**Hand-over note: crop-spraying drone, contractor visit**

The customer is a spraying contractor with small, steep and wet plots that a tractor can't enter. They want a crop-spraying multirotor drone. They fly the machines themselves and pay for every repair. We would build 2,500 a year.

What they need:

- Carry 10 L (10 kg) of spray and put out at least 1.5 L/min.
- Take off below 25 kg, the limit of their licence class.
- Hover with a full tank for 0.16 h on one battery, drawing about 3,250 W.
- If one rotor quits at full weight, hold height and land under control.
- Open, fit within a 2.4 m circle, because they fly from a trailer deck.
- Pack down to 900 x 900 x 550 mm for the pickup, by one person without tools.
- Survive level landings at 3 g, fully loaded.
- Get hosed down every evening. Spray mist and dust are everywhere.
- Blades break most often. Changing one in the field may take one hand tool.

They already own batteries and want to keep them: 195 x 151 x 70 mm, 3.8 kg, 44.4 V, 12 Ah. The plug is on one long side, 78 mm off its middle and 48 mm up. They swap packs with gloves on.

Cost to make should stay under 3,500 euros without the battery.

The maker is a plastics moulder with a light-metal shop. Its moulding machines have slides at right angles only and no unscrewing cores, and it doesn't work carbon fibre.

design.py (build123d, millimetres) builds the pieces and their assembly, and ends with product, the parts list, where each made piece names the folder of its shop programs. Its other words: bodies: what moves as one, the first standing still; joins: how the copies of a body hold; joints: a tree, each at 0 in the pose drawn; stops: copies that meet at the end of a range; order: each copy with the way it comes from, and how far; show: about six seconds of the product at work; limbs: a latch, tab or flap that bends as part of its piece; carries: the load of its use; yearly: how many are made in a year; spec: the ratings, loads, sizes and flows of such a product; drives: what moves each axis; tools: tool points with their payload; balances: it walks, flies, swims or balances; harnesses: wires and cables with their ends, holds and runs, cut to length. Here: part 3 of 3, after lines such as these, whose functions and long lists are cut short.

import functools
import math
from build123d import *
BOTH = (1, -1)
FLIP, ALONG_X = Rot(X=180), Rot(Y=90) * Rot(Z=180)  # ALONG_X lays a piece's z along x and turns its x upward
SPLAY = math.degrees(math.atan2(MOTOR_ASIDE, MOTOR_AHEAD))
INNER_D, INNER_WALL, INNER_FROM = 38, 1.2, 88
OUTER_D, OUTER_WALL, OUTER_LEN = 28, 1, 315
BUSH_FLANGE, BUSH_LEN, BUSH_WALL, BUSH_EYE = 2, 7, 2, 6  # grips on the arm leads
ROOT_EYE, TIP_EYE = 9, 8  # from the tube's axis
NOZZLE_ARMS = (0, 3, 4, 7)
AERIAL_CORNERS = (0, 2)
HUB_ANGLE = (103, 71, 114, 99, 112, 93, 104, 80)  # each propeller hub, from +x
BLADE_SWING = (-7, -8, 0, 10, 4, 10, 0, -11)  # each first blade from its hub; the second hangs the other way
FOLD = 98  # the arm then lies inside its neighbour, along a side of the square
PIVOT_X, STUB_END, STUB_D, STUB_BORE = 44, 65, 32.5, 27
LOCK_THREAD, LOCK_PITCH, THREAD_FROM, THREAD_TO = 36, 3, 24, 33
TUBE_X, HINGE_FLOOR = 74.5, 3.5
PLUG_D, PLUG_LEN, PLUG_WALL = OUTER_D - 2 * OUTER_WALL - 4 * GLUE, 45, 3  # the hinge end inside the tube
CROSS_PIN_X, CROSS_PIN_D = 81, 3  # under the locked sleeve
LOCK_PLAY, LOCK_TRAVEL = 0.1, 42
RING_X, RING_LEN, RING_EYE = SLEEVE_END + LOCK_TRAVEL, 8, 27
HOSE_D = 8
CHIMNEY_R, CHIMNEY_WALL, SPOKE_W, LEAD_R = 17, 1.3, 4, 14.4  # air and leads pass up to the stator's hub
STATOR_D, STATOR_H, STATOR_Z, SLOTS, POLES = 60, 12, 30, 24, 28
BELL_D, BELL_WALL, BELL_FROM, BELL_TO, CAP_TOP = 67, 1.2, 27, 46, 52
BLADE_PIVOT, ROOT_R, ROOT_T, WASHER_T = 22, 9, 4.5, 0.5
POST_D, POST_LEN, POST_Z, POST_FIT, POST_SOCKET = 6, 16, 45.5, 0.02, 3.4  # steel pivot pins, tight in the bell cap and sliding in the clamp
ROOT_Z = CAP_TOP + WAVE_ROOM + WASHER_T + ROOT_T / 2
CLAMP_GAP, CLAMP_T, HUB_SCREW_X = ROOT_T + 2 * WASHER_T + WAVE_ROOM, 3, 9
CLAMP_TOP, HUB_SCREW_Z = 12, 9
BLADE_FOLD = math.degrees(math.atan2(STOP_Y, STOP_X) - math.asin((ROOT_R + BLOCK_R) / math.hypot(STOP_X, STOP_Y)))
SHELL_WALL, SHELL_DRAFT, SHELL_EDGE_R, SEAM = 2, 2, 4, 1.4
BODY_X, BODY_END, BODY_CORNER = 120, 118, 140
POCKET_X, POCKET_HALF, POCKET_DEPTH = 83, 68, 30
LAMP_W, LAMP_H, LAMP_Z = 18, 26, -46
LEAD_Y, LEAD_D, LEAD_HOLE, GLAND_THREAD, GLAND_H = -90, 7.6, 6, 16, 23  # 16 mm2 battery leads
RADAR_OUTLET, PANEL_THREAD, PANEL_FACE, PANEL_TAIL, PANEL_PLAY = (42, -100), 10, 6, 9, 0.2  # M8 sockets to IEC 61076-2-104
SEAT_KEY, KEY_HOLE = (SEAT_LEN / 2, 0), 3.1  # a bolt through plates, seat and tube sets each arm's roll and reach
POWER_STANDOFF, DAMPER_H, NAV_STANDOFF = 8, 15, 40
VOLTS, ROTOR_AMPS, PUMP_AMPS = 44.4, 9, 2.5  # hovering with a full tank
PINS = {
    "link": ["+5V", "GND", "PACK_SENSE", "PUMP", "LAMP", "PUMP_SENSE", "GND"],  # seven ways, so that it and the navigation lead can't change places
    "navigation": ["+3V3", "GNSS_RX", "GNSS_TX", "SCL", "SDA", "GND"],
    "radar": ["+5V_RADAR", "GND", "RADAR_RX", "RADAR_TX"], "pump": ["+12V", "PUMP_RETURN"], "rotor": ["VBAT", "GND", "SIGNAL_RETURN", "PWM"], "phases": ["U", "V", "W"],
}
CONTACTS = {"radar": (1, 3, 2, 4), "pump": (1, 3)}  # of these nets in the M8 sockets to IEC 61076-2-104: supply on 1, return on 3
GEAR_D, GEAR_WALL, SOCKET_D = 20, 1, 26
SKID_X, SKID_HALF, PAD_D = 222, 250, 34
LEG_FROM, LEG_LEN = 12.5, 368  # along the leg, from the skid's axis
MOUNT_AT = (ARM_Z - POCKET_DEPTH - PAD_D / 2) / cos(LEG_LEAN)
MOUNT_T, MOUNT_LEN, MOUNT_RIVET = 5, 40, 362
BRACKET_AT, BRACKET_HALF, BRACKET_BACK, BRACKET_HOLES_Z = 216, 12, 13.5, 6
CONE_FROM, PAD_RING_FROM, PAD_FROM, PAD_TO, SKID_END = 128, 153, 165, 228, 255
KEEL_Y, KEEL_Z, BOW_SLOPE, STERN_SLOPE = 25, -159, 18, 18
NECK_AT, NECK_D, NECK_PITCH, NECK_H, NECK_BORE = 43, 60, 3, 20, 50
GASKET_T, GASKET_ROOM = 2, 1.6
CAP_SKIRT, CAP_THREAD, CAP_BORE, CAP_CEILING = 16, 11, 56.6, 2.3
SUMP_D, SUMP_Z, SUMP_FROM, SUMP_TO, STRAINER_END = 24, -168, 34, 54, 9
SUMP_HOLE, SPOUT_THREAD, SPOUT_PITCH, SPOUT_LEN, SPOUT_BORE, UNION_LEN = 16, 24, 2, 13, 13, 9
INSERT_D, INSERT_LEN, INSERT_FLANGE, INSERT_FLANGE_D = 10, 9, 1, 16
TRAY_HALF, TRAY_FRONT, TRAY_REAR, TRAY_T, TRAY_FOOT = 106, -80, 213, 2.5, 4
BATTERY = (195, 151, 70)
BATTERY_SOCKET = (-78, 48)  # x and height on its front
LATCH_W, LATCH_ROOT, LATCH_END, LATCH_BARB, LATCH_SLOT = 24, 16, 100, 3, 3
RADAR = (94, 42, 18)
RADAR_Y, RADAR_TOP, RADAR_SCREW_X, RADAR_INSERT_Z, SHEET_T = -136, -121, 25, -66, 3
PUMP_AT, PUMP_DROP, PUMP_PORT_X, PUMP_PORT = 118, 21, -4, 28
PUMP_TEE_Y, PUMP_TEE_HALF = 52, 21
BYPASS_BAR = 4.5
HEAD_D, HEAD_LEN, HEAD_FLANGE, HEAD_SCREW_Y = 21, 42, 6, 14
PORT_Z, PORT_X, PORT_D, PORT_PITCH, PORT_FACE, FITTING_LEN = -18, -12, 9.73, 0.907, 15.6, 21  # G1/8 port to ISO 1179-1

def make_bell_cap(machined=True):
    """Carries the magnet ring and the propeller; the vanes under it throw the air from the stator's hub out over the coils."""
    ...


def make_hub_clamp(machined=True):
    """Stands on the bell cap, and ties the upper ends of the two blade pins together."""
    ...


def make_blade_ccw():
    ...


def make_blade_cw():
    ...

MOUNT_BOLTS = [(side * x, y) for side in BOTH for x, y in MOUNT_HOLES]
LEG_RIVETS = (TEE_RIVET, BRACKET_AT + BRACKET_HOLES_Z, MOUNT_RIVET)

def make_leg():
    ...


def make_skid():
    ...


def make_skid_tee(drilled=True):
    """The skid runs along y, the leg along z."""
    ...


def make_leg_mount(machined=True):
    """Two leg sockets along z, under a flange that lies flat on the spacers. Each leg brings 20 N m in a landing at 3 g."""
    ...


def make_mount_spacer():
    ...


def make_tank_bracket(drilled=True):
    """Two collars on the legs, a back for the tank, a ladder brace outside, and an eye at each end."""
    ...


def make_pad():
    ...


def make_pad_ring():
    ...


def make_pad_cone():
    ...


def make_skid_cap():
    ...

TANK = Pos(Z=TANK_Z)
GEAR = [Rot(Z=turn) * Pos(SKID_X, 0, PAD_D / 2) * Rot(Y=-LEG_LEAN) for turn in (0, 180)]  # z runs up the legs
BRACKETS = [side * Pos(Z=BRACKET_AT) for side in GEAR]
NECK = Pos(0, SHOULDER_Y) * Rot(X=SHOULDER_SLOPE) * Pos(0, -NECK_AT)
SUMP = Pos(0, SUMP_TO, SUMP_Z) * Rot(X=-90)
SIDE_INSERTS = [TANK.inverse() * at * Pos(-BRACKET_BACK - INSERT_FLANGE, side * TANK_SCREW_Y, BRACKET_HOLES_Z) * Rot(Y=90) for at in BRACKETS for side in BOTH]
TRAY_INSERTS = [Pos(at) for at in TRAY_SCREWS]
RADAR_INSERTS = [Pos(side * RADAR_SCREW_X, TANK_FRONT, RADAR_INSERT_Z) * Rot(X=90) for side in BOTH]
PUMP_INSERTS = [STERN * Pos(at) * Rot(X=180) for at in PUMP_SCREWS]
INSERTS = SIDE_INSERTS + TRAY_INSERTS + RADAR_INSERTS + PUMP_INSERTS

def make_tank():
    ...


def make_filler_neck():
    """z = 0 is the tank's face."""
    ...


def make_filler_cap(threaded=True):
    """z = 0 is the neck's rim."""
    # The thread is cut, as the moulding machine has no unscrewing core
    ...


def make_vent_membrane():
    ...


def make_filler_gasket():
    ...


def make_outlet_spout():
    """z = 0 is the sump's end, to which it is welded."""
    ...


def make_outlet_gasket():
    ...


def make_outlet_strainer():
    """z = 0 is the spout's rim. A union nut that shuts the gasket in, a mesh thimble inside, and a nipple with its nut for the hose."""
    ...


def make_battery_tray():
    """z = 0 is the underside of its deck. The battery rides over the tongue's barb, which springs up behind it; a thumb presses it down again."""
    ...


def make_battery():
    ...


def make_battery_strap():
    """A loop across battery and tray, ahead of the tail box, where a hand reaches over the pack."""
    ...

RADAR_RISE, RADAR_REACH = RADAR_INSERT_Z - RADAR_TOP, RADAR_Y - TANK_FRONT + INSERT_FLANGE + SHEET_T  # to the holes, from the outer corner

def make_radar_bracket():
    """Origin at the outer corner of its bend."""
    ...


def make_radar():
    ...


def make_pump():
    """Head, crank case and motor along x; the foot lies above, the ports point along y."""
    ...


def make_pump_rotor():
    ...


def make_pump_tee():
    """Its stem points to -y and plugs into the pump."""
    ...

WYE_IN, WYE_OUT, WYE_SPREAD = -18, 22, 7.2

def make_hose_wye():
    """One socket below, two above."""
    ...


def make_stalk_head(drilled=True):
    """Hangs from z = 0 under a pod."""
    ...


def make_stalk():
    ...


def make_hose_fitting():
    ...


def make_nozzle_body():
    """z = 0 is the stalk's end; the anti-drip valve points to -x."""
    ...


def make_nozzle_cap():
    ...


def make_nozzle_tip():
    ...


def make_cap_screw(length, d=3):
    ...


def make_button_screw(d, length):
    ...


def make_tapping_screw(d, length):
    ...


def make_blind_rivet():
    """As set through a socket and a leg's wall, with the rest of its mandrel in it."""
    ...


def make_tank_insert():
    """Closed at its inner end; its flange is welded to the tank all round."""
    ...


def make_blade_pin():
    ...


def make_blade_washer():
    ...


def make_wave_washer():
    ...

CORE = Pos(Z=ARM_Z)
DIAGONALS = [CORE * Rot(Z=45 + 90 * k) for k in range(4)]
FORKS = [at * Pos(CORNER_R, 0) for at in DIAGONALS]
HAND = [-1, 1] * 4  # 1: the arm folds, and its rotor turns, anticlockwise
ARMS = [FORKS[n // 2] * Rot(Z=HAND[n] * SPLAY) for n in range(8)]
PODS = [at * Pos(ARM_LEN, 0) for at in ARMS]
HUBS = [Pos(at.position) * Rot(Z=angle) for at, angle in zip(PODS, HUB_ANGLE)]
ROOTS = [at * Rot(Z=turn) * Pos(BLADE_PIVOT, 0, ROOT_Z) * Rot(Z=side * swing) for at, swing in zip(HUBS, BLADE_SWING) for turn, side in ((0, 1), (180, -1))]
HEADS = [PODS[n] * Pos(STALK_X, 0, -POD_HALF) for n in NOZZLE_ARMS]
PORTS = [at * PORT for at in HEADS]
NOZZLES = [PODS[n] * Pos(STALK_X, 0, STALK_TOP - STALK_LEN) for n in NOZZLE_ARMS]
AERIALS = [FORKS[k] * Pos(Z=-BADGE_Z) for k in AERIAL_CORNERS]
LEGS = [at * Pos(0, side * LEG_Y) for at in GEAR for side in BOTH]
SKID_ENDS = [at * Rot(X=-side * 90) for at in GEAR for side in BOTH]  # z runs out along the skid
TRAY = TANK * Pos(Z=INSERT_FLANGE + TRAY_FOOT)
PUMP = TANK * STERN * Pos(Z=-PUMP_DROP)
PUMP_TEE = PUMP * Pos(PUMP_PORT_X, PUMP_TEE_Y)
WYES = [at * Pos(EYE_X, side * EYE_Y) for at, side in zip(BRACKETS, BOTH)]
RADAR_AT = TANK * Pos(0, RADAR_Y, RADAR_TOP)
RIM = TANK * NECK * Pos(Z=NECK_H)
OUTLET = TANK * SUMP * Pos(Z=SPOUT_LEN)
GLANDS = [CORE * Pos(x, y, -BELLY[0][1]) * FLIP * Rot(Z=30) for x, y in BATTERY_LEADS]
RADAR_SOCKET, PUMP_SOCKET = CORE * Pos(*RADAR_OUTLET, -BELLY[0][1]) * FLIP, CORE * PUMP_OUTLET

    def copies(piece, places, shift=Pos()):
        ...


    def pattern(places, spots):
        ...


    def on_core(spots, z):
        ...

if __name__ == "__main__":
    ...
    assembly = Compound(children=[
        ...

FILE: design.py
        *copies(make_bell_cap(), HUBS),  # Bell cap
        *copies(make_blade_pin(), ROOTS, Pos(Z=POST_Z - ROOT_Z)),  # Blade pin
        *copies(make_hub_clamp(), HUBS, Pos(Z=CAP_TOP)),  # Hub clamp
        *copies(make_cap_screw(16), pattern(HUBS, [Pos(side * HUB_SCREW_X, 0, CAP_TOP + HUB_SCREW_Z) for side in BOTH])),  # Hub screw
        *copies(make_wave_washer(), ROOTS, Pos(Z=CAP_TOP - ROOT_Z)),  # Wave washer
        *copies(make_blade_washer(), pattern(ROOTS, [Pos(Z=-ROOT_T / 2 - WASHER_T), Pos(Z=ROOT_T / 2)])),  # Blade washer
        *copies(make_blade_cw(), [at for m, at in enumerate(ROOTS) if HAND[m // 2] < 0]),  # Blade CW
        *copies(make_blade_ccw(), [at for m, at in enumerate(ROOTS) if HAND[m // 2] > 0]),  # Blade CCW
        *copies(make_leg_mount(), GEAR, Pos(Z=MOUNT_AT)),  # Leg mount
        *copies(make_mount_spacer(), on_core(MOUNT_BOLTS, -POCKET_DEPTH)),  # Mount spacer
        *copies(make_cap_screw(20, 4), on_core(MOUNT_BOLTS, -POCKET_DEPTH - MOUNT_T), FLIP),  # Mount screw
        *copies(make_leg(), LEGS, Pos(Z=LEG_FROM)),  # Leg
        *copies(make_blind_rivet(), pattern(LEGS, [Pos(SOCKET_D / 2, 0, at) * Rot(Y=90) for at in LEG_RIVETS])),  # Leg rivet
        *copies(make_tank_bracket(), BRACKETS),  # Tank bracket
        *copies(make_skid_tee(), LEGS),  # Skid tee
        *copies(make_skid(), SKID_ENDS[::2], Pos(Z=-SKID_HALF)),  # Skid
        *copies(make_pad_cone(), SKID_ENDS, Pos(Z=PAD_RING_FROM) * FLIP),  # Pad cone
        *copies(make_pad_ring(), SKID_ENDS, Pos(Z=PAD_FROM) * FLIP),  # Pad ring
        *copies(make_pad(), SKID_ENDS, Pos(Z=PAD_FROM)),  # Pad
        *copies(make_skid_cap(), SKID_ENDS, Pos(Z=PAD_TO)),  # Skid cap
        TANK * make_tank(),  # Tank-1
        *copies(make_tank_insert(), pattern([TANK], INSERTS)),  # Tank insert
        *copies(make_button_screw(4, 10), pattern([TANK], [at * Pos(Z=INSERT_FLANGE + grip) for places, grip in ((SIDE_INSERTS, 3.5), (TRAY_INSERTS, TRAY_T)) for at in places])),  # Tank screw
        *copies(make_button_screw(4, 8), pattern([TANK], [at * Pos(Z=INSERT_FLANGE + grip) for places, grip in ((RADAR_INSERTS, SHEET_T), (PUMP_INSERTS, 3)) for at in places])),  # Unit screw
        TANK * NECK * make_filler_neck(),  # Filler neck-1
        RIM * make_filler_cap(),  # Filler cap-1
        RIM * Pos(Z=CAP_CEILING) * make_vent_membrane(),  # Vent membrane-1
        RIM * Pos(Z=(GASKET_ROOM - GASKET_T) / 2) * make_filler_gasket(),  # Filler gasket-1
        TANK * SUMP * make_outlet_spout(),  # Outlet spout-1
        OUTLET * make_outlet_strainer(),  # Outlet strainer-1
        OUTLET * Pos(Z=(GASKET_ROOM - GASKET_T) / 2) * make_outlet_gasket(),  # Outlet gasket-1
        TRAY * make_battery_tray(),  # Battery tray-1
        TRAY * Pos(Z=TRAY_T) * make_battery(),  # Battery-1
        TRAY * make_battery_strap(),  # Battery strap-1
        RADAR_AT * Pos(0, -RADAR_REACH) * make_radar_bracket(),  # Radar bracket-1
        RADAR_AT * make_radar(),  # Radar-1
        *copies(make_button_screw(3, 8), [RADAR_AT * Pos(side * RADAR_SCREW_X, 0, SHEET_T) for side in BOTH]),  # Radar screw
        PUMP * make_pump(),  # Pump-1
        PUMP * make_pump_rotor(),  # Pump rotor-1
        PUMP_TEE * make_pump_tee(),  # Pump tee-1
        *copies(make_hose_wye(), WYES),  # Hose wye
        *copies(make_stalk_head(), HEADS),  # Stalk head
        *copies(make_tapping_screw(2.9, 13), pattern(HEADS, [Pos(0, side * HEAD_SCREW_Y, -HEAD_FLANGE) * FLIP for side in BOTH])),  # Stalk screw
        *copies(make_hose_fitting(), PORTS),  # Hose fitting
        *copies(make_stalk(), NOZZLES),  # Stalk
        *copies(make_nozzle_body(), NOZZLES),  # Nozzle body
        *copies(make_nozzle_tip(), NOZZLES),  # Nozzle tip
        *copies(make_nozzle_cap(), NOZZLES),  # Nozzle cap
    ])

# ---------------------------------------------------------------- product


def spot(frame, x=0, y=0, z=0):
    return [round(v, 3) for v in (frame * Pos(x, y, z)).position]


def way(frame, x=0, y=0, z=0):
    return [round(v, 6) for v in ((frame * Pos(x, y, z)).position - frame.position).normalized()]


def some(piece, unit=0, count=1):
    """The copies of a piece that belong to one arm, corner or side."""
    return [f"{piece}-{unit * count + i + 1}" for i in range(count)]


def one(piece, unit=0):
    return some(piece, unit)[0]


def fork_halves(k):
    return [one("Lower fork", k), one("Upper fork", k)]


def blades(n):
    return some("Blade CCW" if HAND[n] > 0 else "Blade CW", n // 2, 2)


def thread(male, d, pitch, frame, start, end):
    return {"male": male, "d": d, "pitch": pitch, "from": spot(frame, z=start), "to": spot(frame, z=end)}


def unit(name, material, finish, grams, **more):
    return {"bought": name, "material": material, "finish": finish, "grams": grams, **more}


NYLON, BLACK_ALLOY = ("PA6-GF30", "#1c1c1e plastic"), ("aluminium 6061-T6", "black anodised")
SHELL, RUBBER, FR4 = ("PC-ABS", "white plastic"), ("rubber EPDM", "black rubber"), ("FR4", "green")
MADE = {
    "Lower plate": BLACK_ALLOY, "Upper plate": BLACK_ALLOY, "Core web": BLACK_ALLOY, "Arm seat": ("aluminium 6063-T6", "black anodised"),
    "Power board": FR4, "Flight board": FR4, "Navigation board": FR4, "Motor board": FR4,
    "Top cover": SHELL, "Lower shell": SHELL, "Grille": SHELL, "Filter": ("foam", "dark grey foam"),
    "Side seal": ("foam", "light grey foam"), "End seal": ("foam", "light grey foam"), "Arm collar": RUBBER, "Root bush": RUBBER, "Tip bush": RUBBER,
    "Inner tube": BLACK_ALLOY, "Outer tube": BLACK_ALLOY, "Upper fork": NYLON, "Lower fork": NYLON, "Fork plate": NYLON, "Hinge end": NYLON,
    "Lock sleeve": NYLON, "Arm ring": NYLON, "Pod": NYLON, "Lens": ("PC", "#d8d8d0 plastic"), "Fan ring": ("PA6-GF30", "#b3201c plastic"),
    "Motor foot": ("aluminium A380", "black paint"), "Bell cap": ("aluminium A380", "black paint"), "Hub clamp": ("aluminium A380", "black paint"),
    "Motor shaft": ("stainless steel 420", "stainless steel"), "Blade CW": ("PA6-GF30", "#303236 plastic"), "Blade CCW": ("PA6-GF30", "#303236 plastic"),
    "Leg mount": ("aluminium A380", "black paint"), "Leg": BLACK_ALLOY, "Skid": BLACK_ALLOY, "Skid tee": NYLON, "Tank bracket": NYLON,
    "Pad cone": NYLON, "Pad ring": ("PA6-GF30", "#b8352a plastic"), "Pad": ("foam", "black foam"), "Skid cap": RUBBER,
    "Tank": ("HDPE", "#f1f0e8 plastic"), "Filler cap": ("PP", "black plastic"), "Filler gasket": RUBBER, "Outlet gasket": RUBBER,
    "Battery tray": NYLON, "Radar bracket": ("aluminium 5052-H32", "white paint"), "Stalk head": NYLON, "Stalk": BLACK_ALLOY,
}
FASTENERS = {  # stainless; each machine screw without a lock nut has a dry locking patch, which does not attack the shells
    "Clinch nut": "CLINCH M3", "Seat bolt": "ISO4762 M3x50", "Seat nut": "ISO4032 M3", "Web screw": "ISO7380 M4x10", "Standoff nut": "ISO10511 M3",
    "Board screw": "ISO7380 M3x6", "Cover screw": "ISO7380 M3x6", "Fork dowel": "ISO2338 4x12",
    "Fork screw": "TAPPING 2.9x9.5", "Fork bolt": "ISO4762 M3x55", "Fork nut": "ISO10511 M3",
    "Pod clamp screw": "TAPPING 2.9x13", "Pod cross screw": "ISO7380 M3x8", "Motor board screw": "TAPPING 2.2x6.5",
    "Motor screw": "ISO4762 M3x40", "Hub screw": "ISO4762 M3x16", "Wave washer": "DIN137 M6",
    "Mount screw": "ISO4762 M4x20", "Tank screw": "ISO7380 M4x10", "Unit screw": "ISO7380 M4x8", "Radar screw": "ISO7380 M3x8", "Stalk screw": "TAPPING 2.9x13",
}
STANDARD = {"Lock seal": "ORING 28x2", "Bearing outer ring": "BEARING 688", "Bearing inner ring": "BEARING 688"}
MOTOR_KIT = "frameless brushless outrunner motor 6012, 130 KV, 44.4 V 920 W"
PUMP_UNIT = f"diaphragm pump with motor 12 V 30 W, 1.7 L/min at 3.5 bar, built-in bypass opening at {BYPASS_BAR} bar, hose nipple in and 8 mm push-in port out"
NOZZLE_UNIT = "spray nozzle with anti-drip valve, quarter-turn cap and 110-01 flat-fan tip"
UNITS = {
    **{name: unit(f"male-female hexagon standoff M3 x {length} + 6, 5.5 across flats, brass", "brass", "brass", round(0.2226 * length, 2),
                  threads=[thread(True, 3, 0.5, Pos(), -0.75, -6), thread(False, 3, 0.5, Pos(), length, length - 6)])
       for name, length in (("Power standoff", POWER_STANDOFF), ("Navigation standoff", NAV_STANDOFF))},
    "Status lamp": unit("LED indicator lamp 5 V 0.3 W", "PC", "#b9b6a8 plastic", 5),
    "Flight damper": unit("vibration damper M3 male-female x 15, silicone gel between brass hexagons, 0.2 N/mm", "silicone", "light blue rubber", 2,
                          threads=[thread(True, 3, 0.5, Pos(), 0, -6), thread(False, 3, 0.5, Pos(), DAMPER_H, DAMPER_H - 6)]),
    "Grille screw": unit("countersunk tapping screw ISO 7050 ST2.9 x 9.5", "stainless steel 304", "stainless steel", 0.45, threads=[thread(True, 2.9, -1.1, Pos(), -1.3, -9.5)]),
    "Gland": unit("nylon cable gland M16 x 1.5 with sealing washer, IP68, tightened on a 7.6 mm lead", "PA6", "black plastic", 6.4, threads=[thread(True, GLAND_THREAD, 1.5, Pos(), 0, -7)]),
    "Gland nut": unit("gland locknut M16 x 1.5, nylon", "PA6", "black plastic", 1.3, threads=[thread(False, GLAND_THREAD, 1.5, Pos(), 0, 5)]),
    **{name: unit(f"circular connector M8 A, {rating}, panel, rear mount, IP67, with leads", "brass", "nickel", 5.8, threads=[thread(True, PANEL_THREAD, 0.75, Pos(), -SHELL_WALL, PANEL_FACE)])
       for name, rating in (("Radar socket", "4 pins, 30 V, 3 A"), ("Pump socket", "3 pins, 60 V, 4 A"))},
    "Socket nut": unit("panel nut M10 x 0.75", "brass", "nickel", 1, threads=[thread(False, PANEL_THREAD, 0.75, Pos(), 0, 2.5)]),
    "Fork plug": unit("rubber blanking plug for a 6 mm hole", "rubber EPDM", "black rubber", 0.3),
    "Mount spacer": unit("aluminium round spacer M4 x 6.5, plain, outside 8", "aluminium 6061-T6", "aluminium", 0.63),
    "Aerial": unit("rod aerial 2.4 GHz, a soft whip on an ABS foot, with coaxial lead", "ABS", "black plastic", 10),
    "Hinge pin": unit("coiled spring pin ISO 8748 5 x 32, heavy duty", "stainless spring steel 301", "stainless steel", 3.5),
    "Cross pin": unit("coiled spring pin ISO 8748 3 x 28, heavy duty", "stainless spring steel 301", "stainless steel", 1.1),
    "Blade pin": unit("hardened dowel pin ISO 8734 6 x 16", "stainless steel 420", "stainless steel", 3.5),
    "Leg rivet": unit("blind rivet 3.2 x 8, dome, aluminium, grip 3.5 to 5", "aluminium AlMg3.5", "aluminium", 0.41, set=True),
    "Bearing spacer": unit("ground bearing spacer 8 x 10 x 14", "stainless steel 304", "stainless steel", 3.2),
    "Shim": unit("shim ring 8 x 10 x 0.5, picked in steps of 0.1 for the end play", "stainless steel 304", "stainless steel", 0.11),
    "Stator": unit(MOTOR_KIT, "copper on silicon steel", "copper", 156),
    "Magnet ring": unit(MOTOR_KIT, "steel", "blackened steel", 62),
    "Circlip": unit("shaft circlip DIN 471 8 x 0.8, groove 7.6 x 0.9", "spring steel", "blackened spring steel", 0.24, flexible=True),
    "Blade washer": unit("PTFE washer 6.4 x 16 x 0.5", "PTFE", "light grey plastic", 0.2),
    "Tank insert": unit("spin-weld boss with a blind M4 brass insert moulded in", "HDPE", "#f1f0e8 plastic", 1.7, threads=[thread(False, 4, 0.7, Pos(), INSERT_FLANGE, 2 - INSERT_LEN)]),
    "Vent membrane": unit("weld-on vent membrane, 25 mm, ePTFE on PP fleece", "PP", "white plastic", 0.1),
    "Outlet spout": unit("spin-weld tank spout M24 x 2", "HDPE", "#f1f0e8 plastic", 4, threads=[thread(True, SPOUT_THREAD, SPOUT_PITCH, Pos(), 1, SPOUT_LEN)]),

    "Outlet strainer": unit("100-mesh suction strainer with swivel union nut M24 x 2 and nipple for 8 x 5 hose", "PP", "dark grey plastic", 7,
                            threads=[thread(False, SPOUT_THREAD, SPOUT_PITCH, Pos(), -UNION_LEN, GASKET_ROOM)]),
    "Filler neck": unit("spin-weld filler neck M60 x 3", "HDPE", "#f1f0e8 plastic", 21, threads=[thread(True, NECK_D, NECK_PITCH, Pos(), 3, NECK_H - 6)]),
    "Battery": unit("hard-case lithium polymer battery pack 12S 44.4 V 12 Ah 20C, with 125 A slow-blow fuse, protection, thermistor and anti-spark QS8 socket", "ABS", "dark grey plastic", 3800),
    "Battery strap": unit("hook-and-loop strap 25 x 700", "fabric", "black fabric", 16),
    "Radar": unit("microwave radar altimeter 24 GHz, 5 V 1.5 W", "ABS", "#24262e plastic", 90, threads=[thread(False, 3, 0.5, Pos(side * RADAR_SCREW_X, 0), 0, -7) for side in BOTH]),
    "Pump": unit(PUMP_UNIT, "PA6-GF30", "black plastic", 170),
    "Pump rotor": unit(PUMP_UNIT, "steel", "steel", 70),
    "Pump tee": unit("push-in stem tee for 8 mm hose", "acetal (POM)", "light grey plastic", 9),
    "Hose wye": unit("push-in Y connector for 8 mm hose", "PBT-GF30", "black plastic", 11),
    "Hose fitting": unit("push-in hose fitting G1/8 for 8 mm hose, 10 bar, with its captive seal", "brass", "nickel", 16, threads=[thread(True, PORT_D, PORT_PITCH, Pos(), 0, -6)]),
    "Nozzle body": unit(NOZZLE_UNIT, "PA6", "black plastic", 15),
    "Nozzle tip": unit(NOZZLE_UNIT, "acetal (POM)", "orange plastic", 1.5),
    "Nozzle cap": unit(NOZZLE_UNIT, "PA6", "#d8402c plastic", 7),
}
PIECES = {
    **{name: {"folder": name.lower().replace(" ", "_"), "material": material, "finish": finish} for name, (material, finish) in MADE.items()},
    **{name: {"bought": size, "finish": "stainless steel"} for name, size in FASTENERS.items()},
    **{name: {"bought": size} for name, size in STANDARD.items()},
    **UNITS,
}
PIECES["Filler cap"]["threads"] = [thread(False, NECK_D, NECK_PITCH, Pos(), -CAP_SKIRT, CAP_THREAD - CAP_SKIRT)]

ABOVE, BELOW = [0, 0, 1], [0, 0, -1]
UNLOCKED = 360 * LOCK_TRAVEL / LOCK_PITCH  # the sleeve leaves its thread after three turns and slides on to the arm ring
STOWED = 92  # both blades side by side


def blades_stowed(n, heading=180):
    """Joint values that lay a rotor's blades together, at that heading from its arm."""
    arm = 45 + 90 * (n // 2) + HAND[n] * SPLAY
    return {f"rotor {n + 1}": round((arm + heading - 90 - HUB_ANGLE[n] + 180) % 360 - 180, 1),
            f"blade {n + 1}a": STOWED - BLADE_SWING[n], f"blade {n + 1}b": BLADE_SWING[n] - STOWED}


def put(names, side=None, travel=30, **more):
    names = [names] if isinstance(names, str) else names
    return {"put": names, **({"from": side, "travel": travel} if side else {}), **more}


bodies = {"frame": ["Lower plate-1"], "pump shaft": ["Pump rotor-1"], "cap": ["Filler cap-1", "Vent membrane-1", "Filler gasket-1"]}
joints, stops, drives, order = [], [], [], []
joins = [
    *[[name, "Upper plate-1", "press"] for name in some("Clinch nut", 0, 4)],
    *[[name, "Tank-1", "weld"] for name in some("Tank insert", 0, len(INSERTS))],
    *[[name, "Lower shell-1", "glue"] for name in some("Side seal", 0, 2) + some("End seal", 0, 2)],
    ["Status lamp-1", "Lower shell-1", "glue"],
    ["Filler neck-1", "Tank-1", "weld"], ["Outlet spout-1", "Tank-1", "weld"], ["Vent membrane-1", "Filler cap-1", "weld"], ["Filler gasket-1", "Filler cap-1", "press"],
    ["Pump tee-1", "Pump-1", "press"],  # the port's toothed collet and O-ring hold the stem
    ["Battery strap-1", "Battery-1", "tie"],  # it closes on itself over 150 mm, round battery and tray
]

for n, arm in enumerate(ARMS):
    k, tag = n // 2, n + 1
    spray = [c for piece, count in (("Stalk head", 1), ("Stalk screw", 2), ("Hose fitting", 1), ("Stalk", 1), ("Nozzle body", 1), ("Nozzle tip", 1), ("Nozzle cap", 1))
             for c in some(piece, k, count)] if n in NOZZLE_ARMS else []
    bodies[f"arm {tag}"] = spray + [c for piece, count in (
        ("Hinge end", 1), ("Outer tube", 1), ("Cross pin", 1), ("Tip bush", 1), ("Arm ring", 1), ("Pod", 1), ("Pod clamp screw", 2), ("Pod cross screw", 1), ("Lens", 1), ("Motor board", 1),
        ("Motor board screw", 2), ("Motor foot", 1), ("Motor screw", 4), ("Stator", 1), ("Bearing outer ring", 2)) for c in some(piece, n, count)]
    bodies[f"sleeve {tag}"] = [one("Lock sleeve", n), one("Lock seal", n)]
    bodies[f"bell {tag}"] = [c for piece, count in (
        ("Bell cap", 1), ("Magnet ring", 1), ("Fan ring", 1), ("Motor shaft", 1), ("Bearing inner ring", 2), ("Bearing spacer", 1), ("Shim", 1), ("Circlip", 1),
        ("Blade pin", 2), ("Hub clamp", 1), ("Hub screw", 2), ("Wave washer", 2), ("Blade washer", 4)) for c in some(piece, n, count)]
    joints += [
        {"name": f"fold {tag}", "type": "hinge", "on": "frame", "moves": f"arm {tag}", "at": spot(arm, PIVOT_X), "axis": [0, 0, HAND[n]], "range": [0, FOLD],
         "after": {f"lock {tag}": UNLOCKED, **blades_stowed(n)}, "holds_by": [one("Hinge pin", n), one("Hinge end", n)]},
        {"name": f"lock {tag}", "type": "screw", "on": f"arm {tag}", "moves": f"sleeve {tag}", "at": spot(arm, THREAD_TO), "axis": way(arm, 1), "pitch": LOCK_PITCH,
         "range": [0, UNLOCKED], "comes_out": True, "holds_by": [one("Lock seal", n), one("Outer tube", n)]},
        {"name": f"rotor {tag}", "type": "hinge", "on": f"arm {tag}", "moves": f"bell {tag}", "at": spot(PODS[n], z=STATOR_Z), "axis": ABOVE},
    ]
    stops.append({"joint": f"fold {tag}", "at": FOLD, "between": [one("Hinge end", n), one("Upper fork", k)]})
    drives.append({"joint": f"rotor {tag}", "by": [one("Stator", n), one("Magnet ring", n)], "rated": 0.96, "peak": 1.56, "speed": 4700 * 6})
    for letter, name, washer, root, side in zip("ab", blades(n), some("Blade washer", n, 4)[::2], ROOTS[2 * n:], BOTH):
        bodies[f"blade {tag}{letter}"] = [name]
        joints.append({"name": f"blade {tag}{letter}", "type": "hinge", "on": f"bell {tag}", "moves": f"blade {tag}{letter}", "at": spot(root), "axis": ABOVE,
                       "range": [end * int(BLADE_FOLD) - side * BLADE_SWING[n] for end in (-1, 1)], "holds_by": [washer, name]})
    joins += [
        *[[one("Hinge pin", n), half, "press"] for half in fork_halves(k)], *[[one("Cross pin", n), one(piece, n), "press"] for piece in ("Hinge end", "Outer tube")],
        [one("Outer tube", n), one("Hinge end", n), "glue"], [one("Arm ring", n), one("Outer tube", n), "glue"], [one("Tip bush", n), one("Outer tube", n), "press"],
        [one("Pod", n), one("Outer tube", n), "clamp"], [one("Lens", n), one("Pod", n), "glue"], [one("Stator", n), one("Motor foot", n), "glue"],
        [one("Motor shaft", n), one("Bell cap", n), "press"], [one("Magnet ring", n), one("Bell cap", n), "glue"], [one("Fan ring", n), one("Magnet ring", n), "glue"],
        *[[ring, one("Motor foot", n), "press"] for ring in some("Bearing outer ring", n, 2)],
        *[[name, one("Bell cap", n), "press"] for name in some("Blade pin", n, 2)],
    ]
    lower, upper = map(list, zip(some("Bearing outer ring", n, 2), some("Bearing inner ring", n, 2)))
    order += [
        {"group": f"sleeve {tag}", "steps": [put(one("Lock sleeve", n)), put(one("Lock seal", n), way(arm, 1), 8)]},
        {"group": f"bell {tag}", "steps": [put(one("Bell cap", n)), put(one("Motor shaft", n), ABOVE, 40), put(some("Blade pin", n, 2), ABOVE),
                                           put(one("Magnet ring", n), BELOW, 40), put(one("Fan ring", n), BELOW)]},
        {"group": f"motor {tag}", "steps": [put(one("Motor foot", n)), put(lower, BELOW), put(one("Bearing spacer", n), ABOVE), put(upper, ABOVE), put(one("Stator", n), ABOVE),
                                            put(f"@bell {tag}", ABOVE, 40), put(one("Shim", n), BELOW, 10), put(one("Circlip", n), BELOW, 10)]},
    ]

joints += [
    {"name": "pump", "type": "hinge", "on": "frame", "moves": "pump shaft", "at": spot(PUMP, 30), "axis": [1, 0, 0]},
    {"name": "filler", "type": "screw", "on": "frame", "moves": "cap", "at": spot(RIM), "axis": way(RIM, z=1), "pitch": NECK_PITCH, "range": [0, 1440], "comes_out": True,
     "holds_by": ["Filler gasket-1", "Filler neck-1"]},
]
drives.append({"joint": "pump", "by": ["Pump-1", "Pump rotor-1"], "rated": 0.07, "peak": 0.2, "speed": 3000 * 6})

for k, fork in enumerate(FORKS):
    joins += [*[[name, one("Lower fork", k), "press"] for name in some("Fork dowel", k, 2)],
              [*fork_halves(k), "glue"], *[[one("Inner tube", k), half, "glue"] for half in fork_halves(k)],
              [one("Stalk", k), one("Stalk head", k), "glue"], [one("Nozzle body", k), one("Stalk", k), "glue"],
              *[[one(piece, k), one("Inner tube", k), "press"] for piece in ("Arm collar", "Root bush")], [one("Arm seat", k), one("Inner tube", k), "clamp"]]
    order.append({"group": f"stalk {k + 1}", "steps": [
        put(one("Stalk head", k)), put(one("Hose fitting", k), way(PORTS[k], z=1)), put(one("Stalk", k), BELOW),
        put([one(piece, k) for piece in ("Nozzle body", "Nozzle tip", "Nozzle cap")], BELOW)]})
    steps = [put(one("Lower fork", k)), put(some("Fork dowel", k, 2), ABOVE), put(one("Inner tube", k), ABOVE), put(one("Upper fork", k), ABOVE),
             *[put(one(piece, k), way(fork, -1), 70) for piece in ("Arm collar", "Arm seat")]]
    for face, side in enumerate((ABOVE, BELOW)):
        steps += [put(one("Fork plate", 2 * k + face), side), put(some("Fork screw", 2 * k + face, 4), side)]
    steps += [put(some("Fork bolt", k, 3), ABOVE, 65), put(some("Fork nut", k, 3), BELOW)]
    if k in AERIAL_CORNERS:
        aerial = one("Aerial", AERIAL_CORNERS.index(k))
        joins.append([aerial, one("Lower fork", k), "glue"])
        steps.append(put(aerial, BELOW))
    else:
        joins.append([one("Fork plug", k // 2), one("Lower fork", k), "press"])
        steps.append(put(one("Fork plug", k // 2), BELOW))
    pair = [(n, way(ARMS[n], 1)) for n in (2 * k, 2 * k + 1)]
    for n, outward in pair:
        steps += [put(one("Hinge end", n), outward, 40), put(one("Hinge pin", n), ABOVE, 45), put(one("Outer tube", n), outward, PLUG_LEN + 10), put(one("Cross pin", n), ABOVE, 45),
                  put(f"@sleeve {n + 1}", path=[[v * travel for v in outward] for travel in (4 * LOCK_PITCH, OUTER_LEN + 60)], lead=LOCK_PITCH, at=spot(ARMS[n])),
                  put(one("Arm ring", n), outward, OUTER_LEN)]
    steps.append(put(one("Root bush", k), way(fork, -1), 70))
    for n, outward in pair:
        steps += [put(one("Tip bush", n), outward), put(one("Pod", n), outward, 60), put(one("Pod cross screw", n), ABOVE), put(some("Pod clamp screw", n, 2), way(ARMS[n], y=1)),
                  put(one("Lens", n), outward), put(one("Motor board", n), ABOVE, 40), put(some("Motor board screw", n, 2), ABOVE, 40)]
    order.append({"group": f"corner {k + 1}", "steps": steps})

for s, gear in enumerate(GEAR):
    skid, up = one("Skid", s), way(gear, z=1)
    steps = [put(skid)]
    for e in (2 * s, 2 * s + 1):
        steps += [put(one(piece, e), way(SKID_ENDS[e], z=1), SKID_HALF) for piece in ("Skid tee", "Pad cone", "Pad ring", "Pad", "Skid cap")]
        joins += [*[[one(piece, e), skid, "glue"] for piece in ("Skid tee", "Pad cone", "Pad ring", "Pad")], [one("Skid cap", e), skid, "press"],
                  *[[one("Leg", e), holder, "glue"] for holder in (one("Skid tee", e), one("Tank bracket", s), one("Leg mount", s))]]
    joins.append([one("Hose wye", s), one("Tank bracket", s), "glue"])
    order.append({"group": f"gear {s + 1}", "steps": steps + [
        put(some("Leg", s, 2), up, 45), put(one("Tank bracket", s), up, 190), put(one("Hose wye", s), up), put(one("Leg mount", s), up, 45), put(some("Leg rivet", s, 6), way(gear, 1))]})

inserts = some("Tank insert", 0, len(INSERTS))
order += [
    {"group": "radar", "steps": [put("Radar bracket-1"), put("Radar-1", BELOW), put(some("Radar screw", 0, 2), ABOVE)]},
    {"group": "tank", "steps": [
        put("Tank-1"), put("Filler neck-1", way(RIM, z=1)), *[put(name, way(at, z=1), 15) for name, at in zip(inserts, INSERTS)],
        put("Outlet spout-1", [0, 1, 0]), put("Outlet gasket-1", [0, 1, 0]), put("Outlet strainer-1", [0, 1, 0], 40),
        put(["Pump-1", "Pump rotor-1"], way(PUMP, z=-1)), put(some("Unit screw", 1, 2), way(PUMP, z=-1), 50), put("Pump tee-1", way(PUMP, y=1)),
        put("@radar", [0, -1, 0], 70), put(some("Unit screw", 0, 2), [0, -1, 0]), put("Battery tray-1", ABOVE), put(some("Tank screw", 1, 4), ABOVE)]},
    {"group": "belly", "steps": [
        put("Lower shell-1"), put(some("Gland", 0, 2), BELOW), put(some("Gland nut", 0, 2), ABOVE, 55), put("Radar socket-1", ABOVE, 55), put("Socket nut-1", BELOW),
        put("Pump socket-1", path=[[10 * v for v in way(PUMP_SOCKET, z=-1)], [0, 0, 70]]), put("Socket nut-2", way(PUMP_SOCKET, z=1), 7),
        put("Status lamp-1", path=[[0, -8, 0], [0, 0, 70]]), put("Filter-1", BELOW), put("Grille-1", BELOW), put(some("Grille screw", 0, 2), BELOW)]},
    {"group": "cap", "steps": [put("Filler cap-1"), put("Vent membrane-1", way(RIM, z=-1)), put("Filler gasket-1", way(RIM, z=-1))]},
    {"group": "deck", "steps": [put("Upper plate-1"), put(some("Clinch nut", 0, 4), BELOW), put(some("Core web", 0, 4), BELOW), put(some("Web screw", 0, 8), ABOVE)]},
    put("Lower plate-1"), put(some("Power standoff", 0, 6) + some("Navigation standoff", 0, 2), ABOVE), put(some("Standoff nut", 0, 8), BELOW),
    put("Power board-1", ABOVE), put(some("Flight damper", 0, 4) + some("Board screw", 0, 2), ABOVE),
    *[put(f"@corner {k + 1}", ABOVE, 60) for k in range(4)],
    put(["Flight board-1", "Navigation board-1"], ABOVE), put(some("Board screw", 0, 8)[2:], ABOVE),
    put("@deck", ABOVE, 50), put(some("Seat bolt", 0, 20), ABOVE, 60), put(some("Seat nut", 0, 20), BELOW),
    *[step for n in range(8) for step in (put(f"@motor {n + 1}", ABOVE), put(some("Motor screw", n, 4), BELOW, 50))],
    put("@belly", BELOW, 50), put(some("Mount spacer", 0, 8), BELOW), *[step for s in range(2) for step in (put(f"@gear {s + 1}", BELOW), put(some("Mount screw", s, 4), BELOW))],
    put("@tank", [0, -1, 0], 320), *[put(some("Tank screw", s, 2), way(GEAR[s], 1), 60) for s in range(2)], put("@cap", way(RIM, z=1)),
    *[step for k in range(4) for step in (put(f"@stalk {k + 1}", BELOW), put(some("Stalk screw", k, 2), BELOW))],
    put(some("Side seal", 0, 2) + some("End seal", 0, 2), ABOVE), put("Top cover-1", ABOVE, 45), put(some("Cover screw", 0, 4), ABOVE),
    put(some("Wave washer", 0, 16), ABOVE), put(some("Blade washer", 0, 32)[::2], ABOVE),  # blades go on in pairs of equal moment, on a balanced bell
    put([name for n in range(8) for name in blades(n)], ABOVE), put(some("Blade washer", 0, 32)[1::2], ABOVE),
    put(some("Hub clamp", 0, 8), ABOVE), put(some("Hub screw", 0, 16), ABOVE),
    put("Battery-1", [0, 1, 0], 300), put("Battery strap-1", in_place="tied"),
]

# Electrics
# VBAT  44.4 V through the battery's 125 A slow fuse and its QS8 plug, which is the only isolator, on 16 mm2 leads: 73 A in loaded hover, 145 A for seconds.
#       After those seconds the flight board holds the sum of the reported currents below 125 A.
#       Power board J1-J8, each behind a 20 A fuse > AWG16 silicone arm harness (9 A in hover, 17 A peak) > motor board > three leads > stator.
#       Each motor board measures its current and heat, holds the current to 18 A, cuts out on a stall, and reports back along its throttle wire,
#       whose return has 100 ohms in it and so carries no rotor current. There are no brakes or encoders: the boards read back-EMF.
# +12V  5 A step-down behind its own 3 A fuse: the pump, 2.5 A, on a low-side switch that is off without a signal. Its current tells a blocked tip or an empty tank.
# +5V   1 A step-down behind its own 1 A fuse, inside the body only: flight board 0.3 A by the link, status lamp 0.06 A.
# +5V_RADAR  1 A step-down behind its own 1 A fuse: radar 0.3 A, by its socket and lead.
# +3V3  regulator on the flight board: controller, sensors, 100 mW radio with two aerials, and the navigation board by its lead.
# The pilot's stop command comes by radio and takes the throttle pulses from all eight motor boards.
SIGNAL_COLOURS = ("red", "white", "yellow", "blue", "green", "grey", "violet")


def socket(on, ref, **more):
    return {"board": on, "ref": f"J{ref}", **more}


def lead_end(on, by, frame, **more):
    """The lead or hose leaves along the frame's z."""
    return {"on": on, "by": by, "at": spot(frame), "out": way(frame, z=1), "row": way(frame, y=1), **more}


def hold(frame, **how):
    """The bundle runs along the frame's x."""
    return {**how, "at": spot(frame), "along": way(frame, 1)}


def route(frame, *points):
    return [spot(frame, *point) for point in points]


def signal_wires(nets):
    return [[net, f"a.{pin}", f"b.{pin}", f"AWG28 {'black' if net == 'GND' else colour}", 0.3 if net in ("+5V", "GND") else 0.05]
            for pin, (net, colour) in enumerate(zip(nets, SIGNAL_COLOURS), 1)]


def harness(name, after, a, b, via, cover=None, **more):
    run = ["a", *via, "b"]
    return {"name": name, "after": after, "ends": {"a": a, "b": b}, "runs": [{"via": run, "cover": cover} if cover else run], **more}


def jacketed(kind, d, nets, contacts, colours, amps):
    cores = [[net, str(k), str(contact), colour, amps] for k, (net, contact, colour) in enumerate(zip(nets, contacts, colours), 1)]
    return [{"kind": kind, "d": d, "from": "a", "to": "b", "cores": cores}]


def hose(colour, stuff="PU"):
    return [{"kind": f"{colour} {stuff} hose", "colour": colour, "d": HOSE_D, "from": "a", "to": "b"}]


POWER, FLIGHT, UP_LEG = "Power board-1", "Flight board-1", Rot(Y=-90)
BUSH_MIDDLE = BUSH_LEN / 2 - BUSH_FLANGE
# An arm's lead is drawn through the open tubes, bare end first, on a draw wire; its slit bushes are then clipped on and pushed home
harnesses = []
for n, (arm, pod, hand) in enumerate(zip(ARMS, PODS, HAND)):
    k, driver = n // 2, one("Motor board", n)
    inside = [*route(FORKS[k], (-75, hand * 9, -6), (-20, hand * 8, -2)), *route(arm, (PIVOT_X, hand * 7, 0), (CROSS_PIN_X, hand * 5.7, 0), (TUBE_X + PLUG_LEN + 10, 0, 0))]
    harnesses += [
        {"name": f"Arm {n + 1}", "after": one("Arm ring", n),
         "ends": {"power": socket(POWER, n + 1, after=f"@corner {k + 1}", keyed="numbered sleeve"), "signal": socket(FLIGHT, n + 1, after=FLIGHT, keyed="numbered sleeve"),
                  "pod": socket(driver, 1, out=ABOVE, after=driver)},
         "holds": {"root": hold(DIAGONALS[k] * Pos(INNER_FROM + BUSH_MIDDLE, hand * ROOT_EYE, -ROOT_EYE), by=one("Root bush", k), after=one("Root bush", k)),
                   "tip": hold(arm * Pos(TUBE_X + OUTER_LEN - BUSH_MIDDLE, 0, TIP_EYE), by=one("Tip bush", n), after=one("Tip bush", n))},
         "runs": [["power", 27, "root"], ["signal", 60, "root"], {"via": ["root", 700, *inside, "tip"], "cover": "braid"}, ["tip", 38, "pod"]],
         "wires": [[f"VBAT{n + 1}>VBAT", "power.2", "pod.1", "AWG16 silicone red", ROTOR_AMPS], ["GND", "power.1", "pod.2", "AWG16 silicone black", ROTOR_AMPS],
                   ["GND>SIGNAL_RETURN", "signal.2", "pod.3", "AWG26 silicone brown", 0.01], [f"PWM{n + 1}>PWM", "signal.1", "pod.4", "AWG26 silicone orange", 0.01]]},
        harness(f"Motor {n + 1}", "Seat nut-1", lead_end(one("Stator", n), "lead", pod * Pos(LEAD_R, 0, STATOR_Z) * Rot(Y=180), pitch=2.5), socket(driver, 2, out=ABOVE),
                [100, *route(pod, (LEAD_R, 0, 16), (12, -9, 7), (7, -21, 5), (-5, -19, 7), (-2, -7, 9))], cover="sleeve",
                wires=[[phase, f"a.{pin}", f"b.{pin}", "AWG16 PTFE black", ROTOR_AMPS] for pin, phase in enumerate(PINS["phases"], 1)]),
    ]
for i, (k, length, across) in enumerate(zip(AERIAL_CORNERS, (71, 121), ([], [(12, -20, 14), (-10, -16, 16), (-35, -33, 15)]))):
    harnesses.append(harness(
        f"Aerial {i + 1}", one("Aerial", i), socket(FLIGHT, 12 + i, after=FLIGHT, exit=way(DIAGONALS[k], 1)), lead_end(one("Aerial", i), "lead", AERIALS[i] * Pos(Z=5)),
        [length, *route(CORE, *across), "root", 320, spot(DIAGONALS[k], INNER_FROM + SEAT_KEY[0], 3.5, 14), *route(FORKS[k], (-70, 4, 9), (-20, 3.5, 6))],
        holds={"root": hold(DIAGONALS[k] * Pos(INNER_FROM + BUSH_MIDDLE, 0, 14.8), by="glue", on=one("Root bush", k), after=one("Root bush", k))},
        cables=[{"kind": "coax", "d": 1.13, "from": "a", "to": "b"}]))

LEAD_AMPS, RADAR_COLOURS = 8 * ROTOR_AMPS + 1, ("red", "black", "white", "yellow")
harnesses += [
    harness("Link", FLIGHT, socket(POWER, 11), socket(FLIGHT, 9), [60, spot(CORE, -9, 44, 18)], wires=signal_wires(PINS["link"])),
    harness("Navigation", FLIGHT, socket("Navigation board-1", 1), socket(FLIGHT, 10), [42], wires=signal_wires(PINS["navigation"])),
    harness("Status lamp", "@belly", socket(POWER, 13), lead_end("Status lamp-1", "lead", CORE * Pos(0, BODY_END - 9, LAMP_Z) * Rot(X=90), pitch=1.5),
            [120, *route(CORE, (-5, 101, -25), (-7, 101, -3))], wires=signal_wires(["+5V", "LAMP_RETURN"])),
    {"name": "Battery lead", "after": "@belly",
     "ends": {"minus": socket(POWER, 9, out=BELOW), "plus": socket(POWER, 10, out=BELOW),
              "plug": lead_end("Battery-1", "QS8", TRAY * Pos(BATTERY_SOCKET[0], -BATTERY[1] / 2 - 2, TRAY_T + BATTERY_SOCKET[1]) * Rot(X=90), after="Battery-1", fitted_in_place=True)},
     "holds": {f"{pole} gland": hold(at * Pos(Z=GLAND_H - 5) * UP_LEG, by=one("Gland", i)) for i, (pole, at) in enumerate(zip(("minus", "plus"), GLANDS))},
     "runs": [[pole, 44, f"{pole} gland", length, *route(CORE, *points), "plug"] for pole, length, points in (
         ("minus", 195, [(10, -112, -90), (-18, -158, -94), (-62, -158, -94)]), ("plus", 138, [(-18, -108, -88), (-35, -138, -92), (-62, -138, -93)]))],
     "wires": [["GND", "minus.1", "plug.1", "16 mm2 silicone black", LEAD_AMPS], ["VBAT", "plus.1", "plug.2", "16 mm2 silicone red", LEAD_AMPS]]},
    {"name": "Radar socket", "after": "@belly",
     "ends": {"socket": lead_end("Radar socket-1", "lead", RADAR_SOCKET * Pos(Z=-PANEL_TAIL) * FLIP, pitch=1), "supply": socket(POWER, 14), "data": socket(FLIGHT, 11)},
     "holds": {"fork": hold(CORE * Pos(34, -92, -2) * Rot(Z=125) * Rot(Y=-30))},
     "runs": [["socket", 35, spot(CORE, *RADAR_OUTLET, -20), "fork"], ["fork", 42, "supply"], {"via": ["fork", 90, spot(CORE, 10, -50, 19), "data"], "cover": "twisted"}],
     "wires": [[net, f"socket.{contact}", to, f"AWG28 {colour}", amps] for net, contact, to, colour, amps in zip(
         PINS["radar"], CONTACTS["radar"], ("supply.1", "supply.2", "data.1", "data.2"), RADAR_COLOURS, (0.3, 0.3, 0.01, 0.01))]},
    harness("Pump socket", "@belly", lead_end("Pump socket-1", "lead", PUMP_SOCKET * Pos(Z=-PANEL_TAIL) * FLIP, pitch=3), socket(POWER, 12),
            [135, *route(CORE, (20, 100, -51), (8, 102, -30), (6, 105, 5))],
            wires=[[net, f"a.{contact}", f"b.{k}", f"AWG22 silicone {colour}", PUMP_AMPS]
                   for k, (net, contact, colour) in enumerate(zip(PINS["pump"], CONTACTS["pump"], ("red", "black")), 1)]),
    harness("Radar", "@cap", lead_end("Radar-1", "lead", RADAR_AT * Pos(RADAR[0] / 2 + 6, -12, -RADAR[2] / 2) * Rot(Y=90), pitch=1),
            lead_end("Radar socket-1", "M8 4", RADAR_SOCKET * Pos(Z=PANEL_FACE)),
            [185, [135, -120, 140], "low", 130, spot(LEGS[1], 15, -15, BRACKET_AT), "high", 148, [108, -84, 322], [68, -100, 312]],
            cables=jacketed("4x0.14 PUR cable", 3.9, PINS["radar"], CONTACTS["radar"], RADAR_COLOURS, 0.3),
            holds={name: hold(LEGS[1] * Pos(0, -12, at) * UP_LEG, tie="Leg-2") for name, at in (("low", 170), ("high", 290))}),
    harness("Pump", "@cap", lead_end("Pump-1", "lead", PUMP * Pos(56, 0) * Rot(Y=90), pitch=3), lead_end("Pump socket-1", "M8 3", PUMP_SOCKET * Pos(Z=PANEL_FACE)),
            [175, [140, 110, 132], "low", 140, spot(LEGS[0], 16, 14, BRACKET_AT), "high", 115, [122, 88, 350]],
            cables=jacketed("2x0.34 PUR cable", 4, PINS["pump"], CONTACTS["pump"], ("red", "black"), PUMP_AMPS),
            holds={name: hold(LEGS[0] * Pos(0, 12, at) * UP_LEG, tie="Leg-1") for name, at in (("low", 160), ("high", 290))}),
    # The soft feed hose goes onto its nipples while the pump is still loose, and pulls off the strainer's for cleaning and draining
    harness("Feed hose", "Pump-1", lead_end("Outlet strainer-1", "fitting", OUTLET * Pos(Z=STRAINER_END)),
            lead_end("Pump-1", "fitting", PUMP * Pos(PUMP_PORT_X, -PUMP_PORT) * Rot(X=90)), [46], cables=hose("black", "soft EPDM")),
]
for s, side in enumerate(BOTH):
    harnesses.append(harness(
        f"Side hose {s + 1}", "@cap", lead_end("Pump tee-1", "fitting", PUMP_TEE * Rot(Y=side * 90) * Pos(Z=PUMP_TEE_HALF)),
        lead_end(one("Hose wye", s), "fitting", WYES[s] * Pos(Z=WYE_IN) * FLIP), [242 - side * PUMP_PORT_X, [side * 130, 160, 148]], cables=hose("white")))
for k, n in enumerate(NOZZLE_ARMS):
    s, rear = int(k in (1, 2)), k < 2
    side = BOTH[s]
    climb = [200, [side * 138, 105, 335]] if rear else [320, [side * 150, 45, 310], [side * 138, -70, 370]]
    ties = {name: hold(DIAGONALS[k] * Pos(r, 0, -(INNER_D + HOSE_D) / 2), tie=one("Inner tube", k)) for name, r in (("inner", 230), ("outer", 285))}
    harnesses.append(harness(
        f"Nozzle hose {k + 1}", one("Stalk screw", 2 * k), lead_end(one("Hose wye", s), "fitting", WYES[s] * Pos(0, side * WYE_SPREAD * (1 if rear else -1), WYE_OUT)),
        lead_end(one("Hose fitting", k), "fitting", PORTS[k] * Pos(Z=FITTING_LEN)),
        [*climb, "inner", 55, "outer", 242, spot(ARMS[n], 20, HAND[n] * 22, -42), "eye", 240],
        holds={**ties, "eye": hold(ARMS[n] * Pos(RING_X + RING_LEN / 2, 0, -RING_EYE), by=one("Arm ring", n))}, cables=hose("white")))

SPIN = 1440
running = {**{f"rotor {n + 1}": HAND[n] * SPIN for n in range(8)}, "pump": SPIN}
straight = {f"blade {n + 1}{letter}": -side * BLADE_SWING[n] for n in range(8) for letter, side in zip("ab", BOTH)}
stowed = {joint: value + running.get(joint, 0) for n in range(8) for joint, value in blades_stowed(n, 180 if HAND[n] < 0 else 130).items()}

product = {
    "name": "Crop-spraying octocopter, 10 litres",
    "yearly": 2500,
    "pieces": PIECES,
    "bodies": bodies,
    "joins": joins,
    "joints": joints,
    "stops": stops,
    "limbs": [{"name": "battery latch", "of": "Battery tray-1", "box": [[-LATCH_W / 2 - 1, LATCH_ROOT + 1, -1], [LATCH_W / 2 + 1, LATCH_END + 1, TRAY_T + LATCH_BARB + 1]],
               "at": spot(TRAY, 0, LATCH_ROOT + 1, TRAY_T / 2), "axis": [-1, 0, 0], "range": [0, 3.3]}],
    "drives": drives,
    "tools": [{"on": "Tank-1", "at": spot(TANK, z=KEEL_Z / 2), "payload_kg": 10}],
    "balances": True,  # it flies
    "harnesses": harnesses,
    "order": order,
    "show": [
        {"move": straight, "seconds": 0.3},
        {"move": running, "seconds": 3, "steady": True},
        {"move": {**stowed, **{f"lock {n + 1}": UNLOCKED for n in range(8)}}, "seconds": 1.2},
        {"move": {f"fold {n + 1}": FOLD for n in range(8) if HAND[n] > 0}, "seconds": 1},
        {"move": {f"fold {n + 1}": FOLD - 12 for n in range(8) if HAND[n] < 0}, "seconds": 1},
    ],
    "carries": [{"on": ["Tank-1"], "newtons": 100}],
    "spec": {
        "size": [None, None, 484], "grams": 8800 + 3800,  # dry, with its battery
        "volts": VOLTS, "watts": 3250, "run_hours": 0.16,
        "loads": [{"on": "Motor foot-1", "newtons": 50, "way": ABOVE, "at": spot(PODS[0], z=STATOR_Z)}, {"in": "Stalk-1", "bar": BYPASS_BAR}],  # a rotor's full thrust; all tips blocked
        "flows": [{"of": "water", "bar": BYPASS_BAR, "in": spot(port, z=FITTING_LEN - 2), "out": spot(nozzle, z=-27), "bore": 3} for port, nozzle in zip(PORTS, NOZZLES)],
    },
}
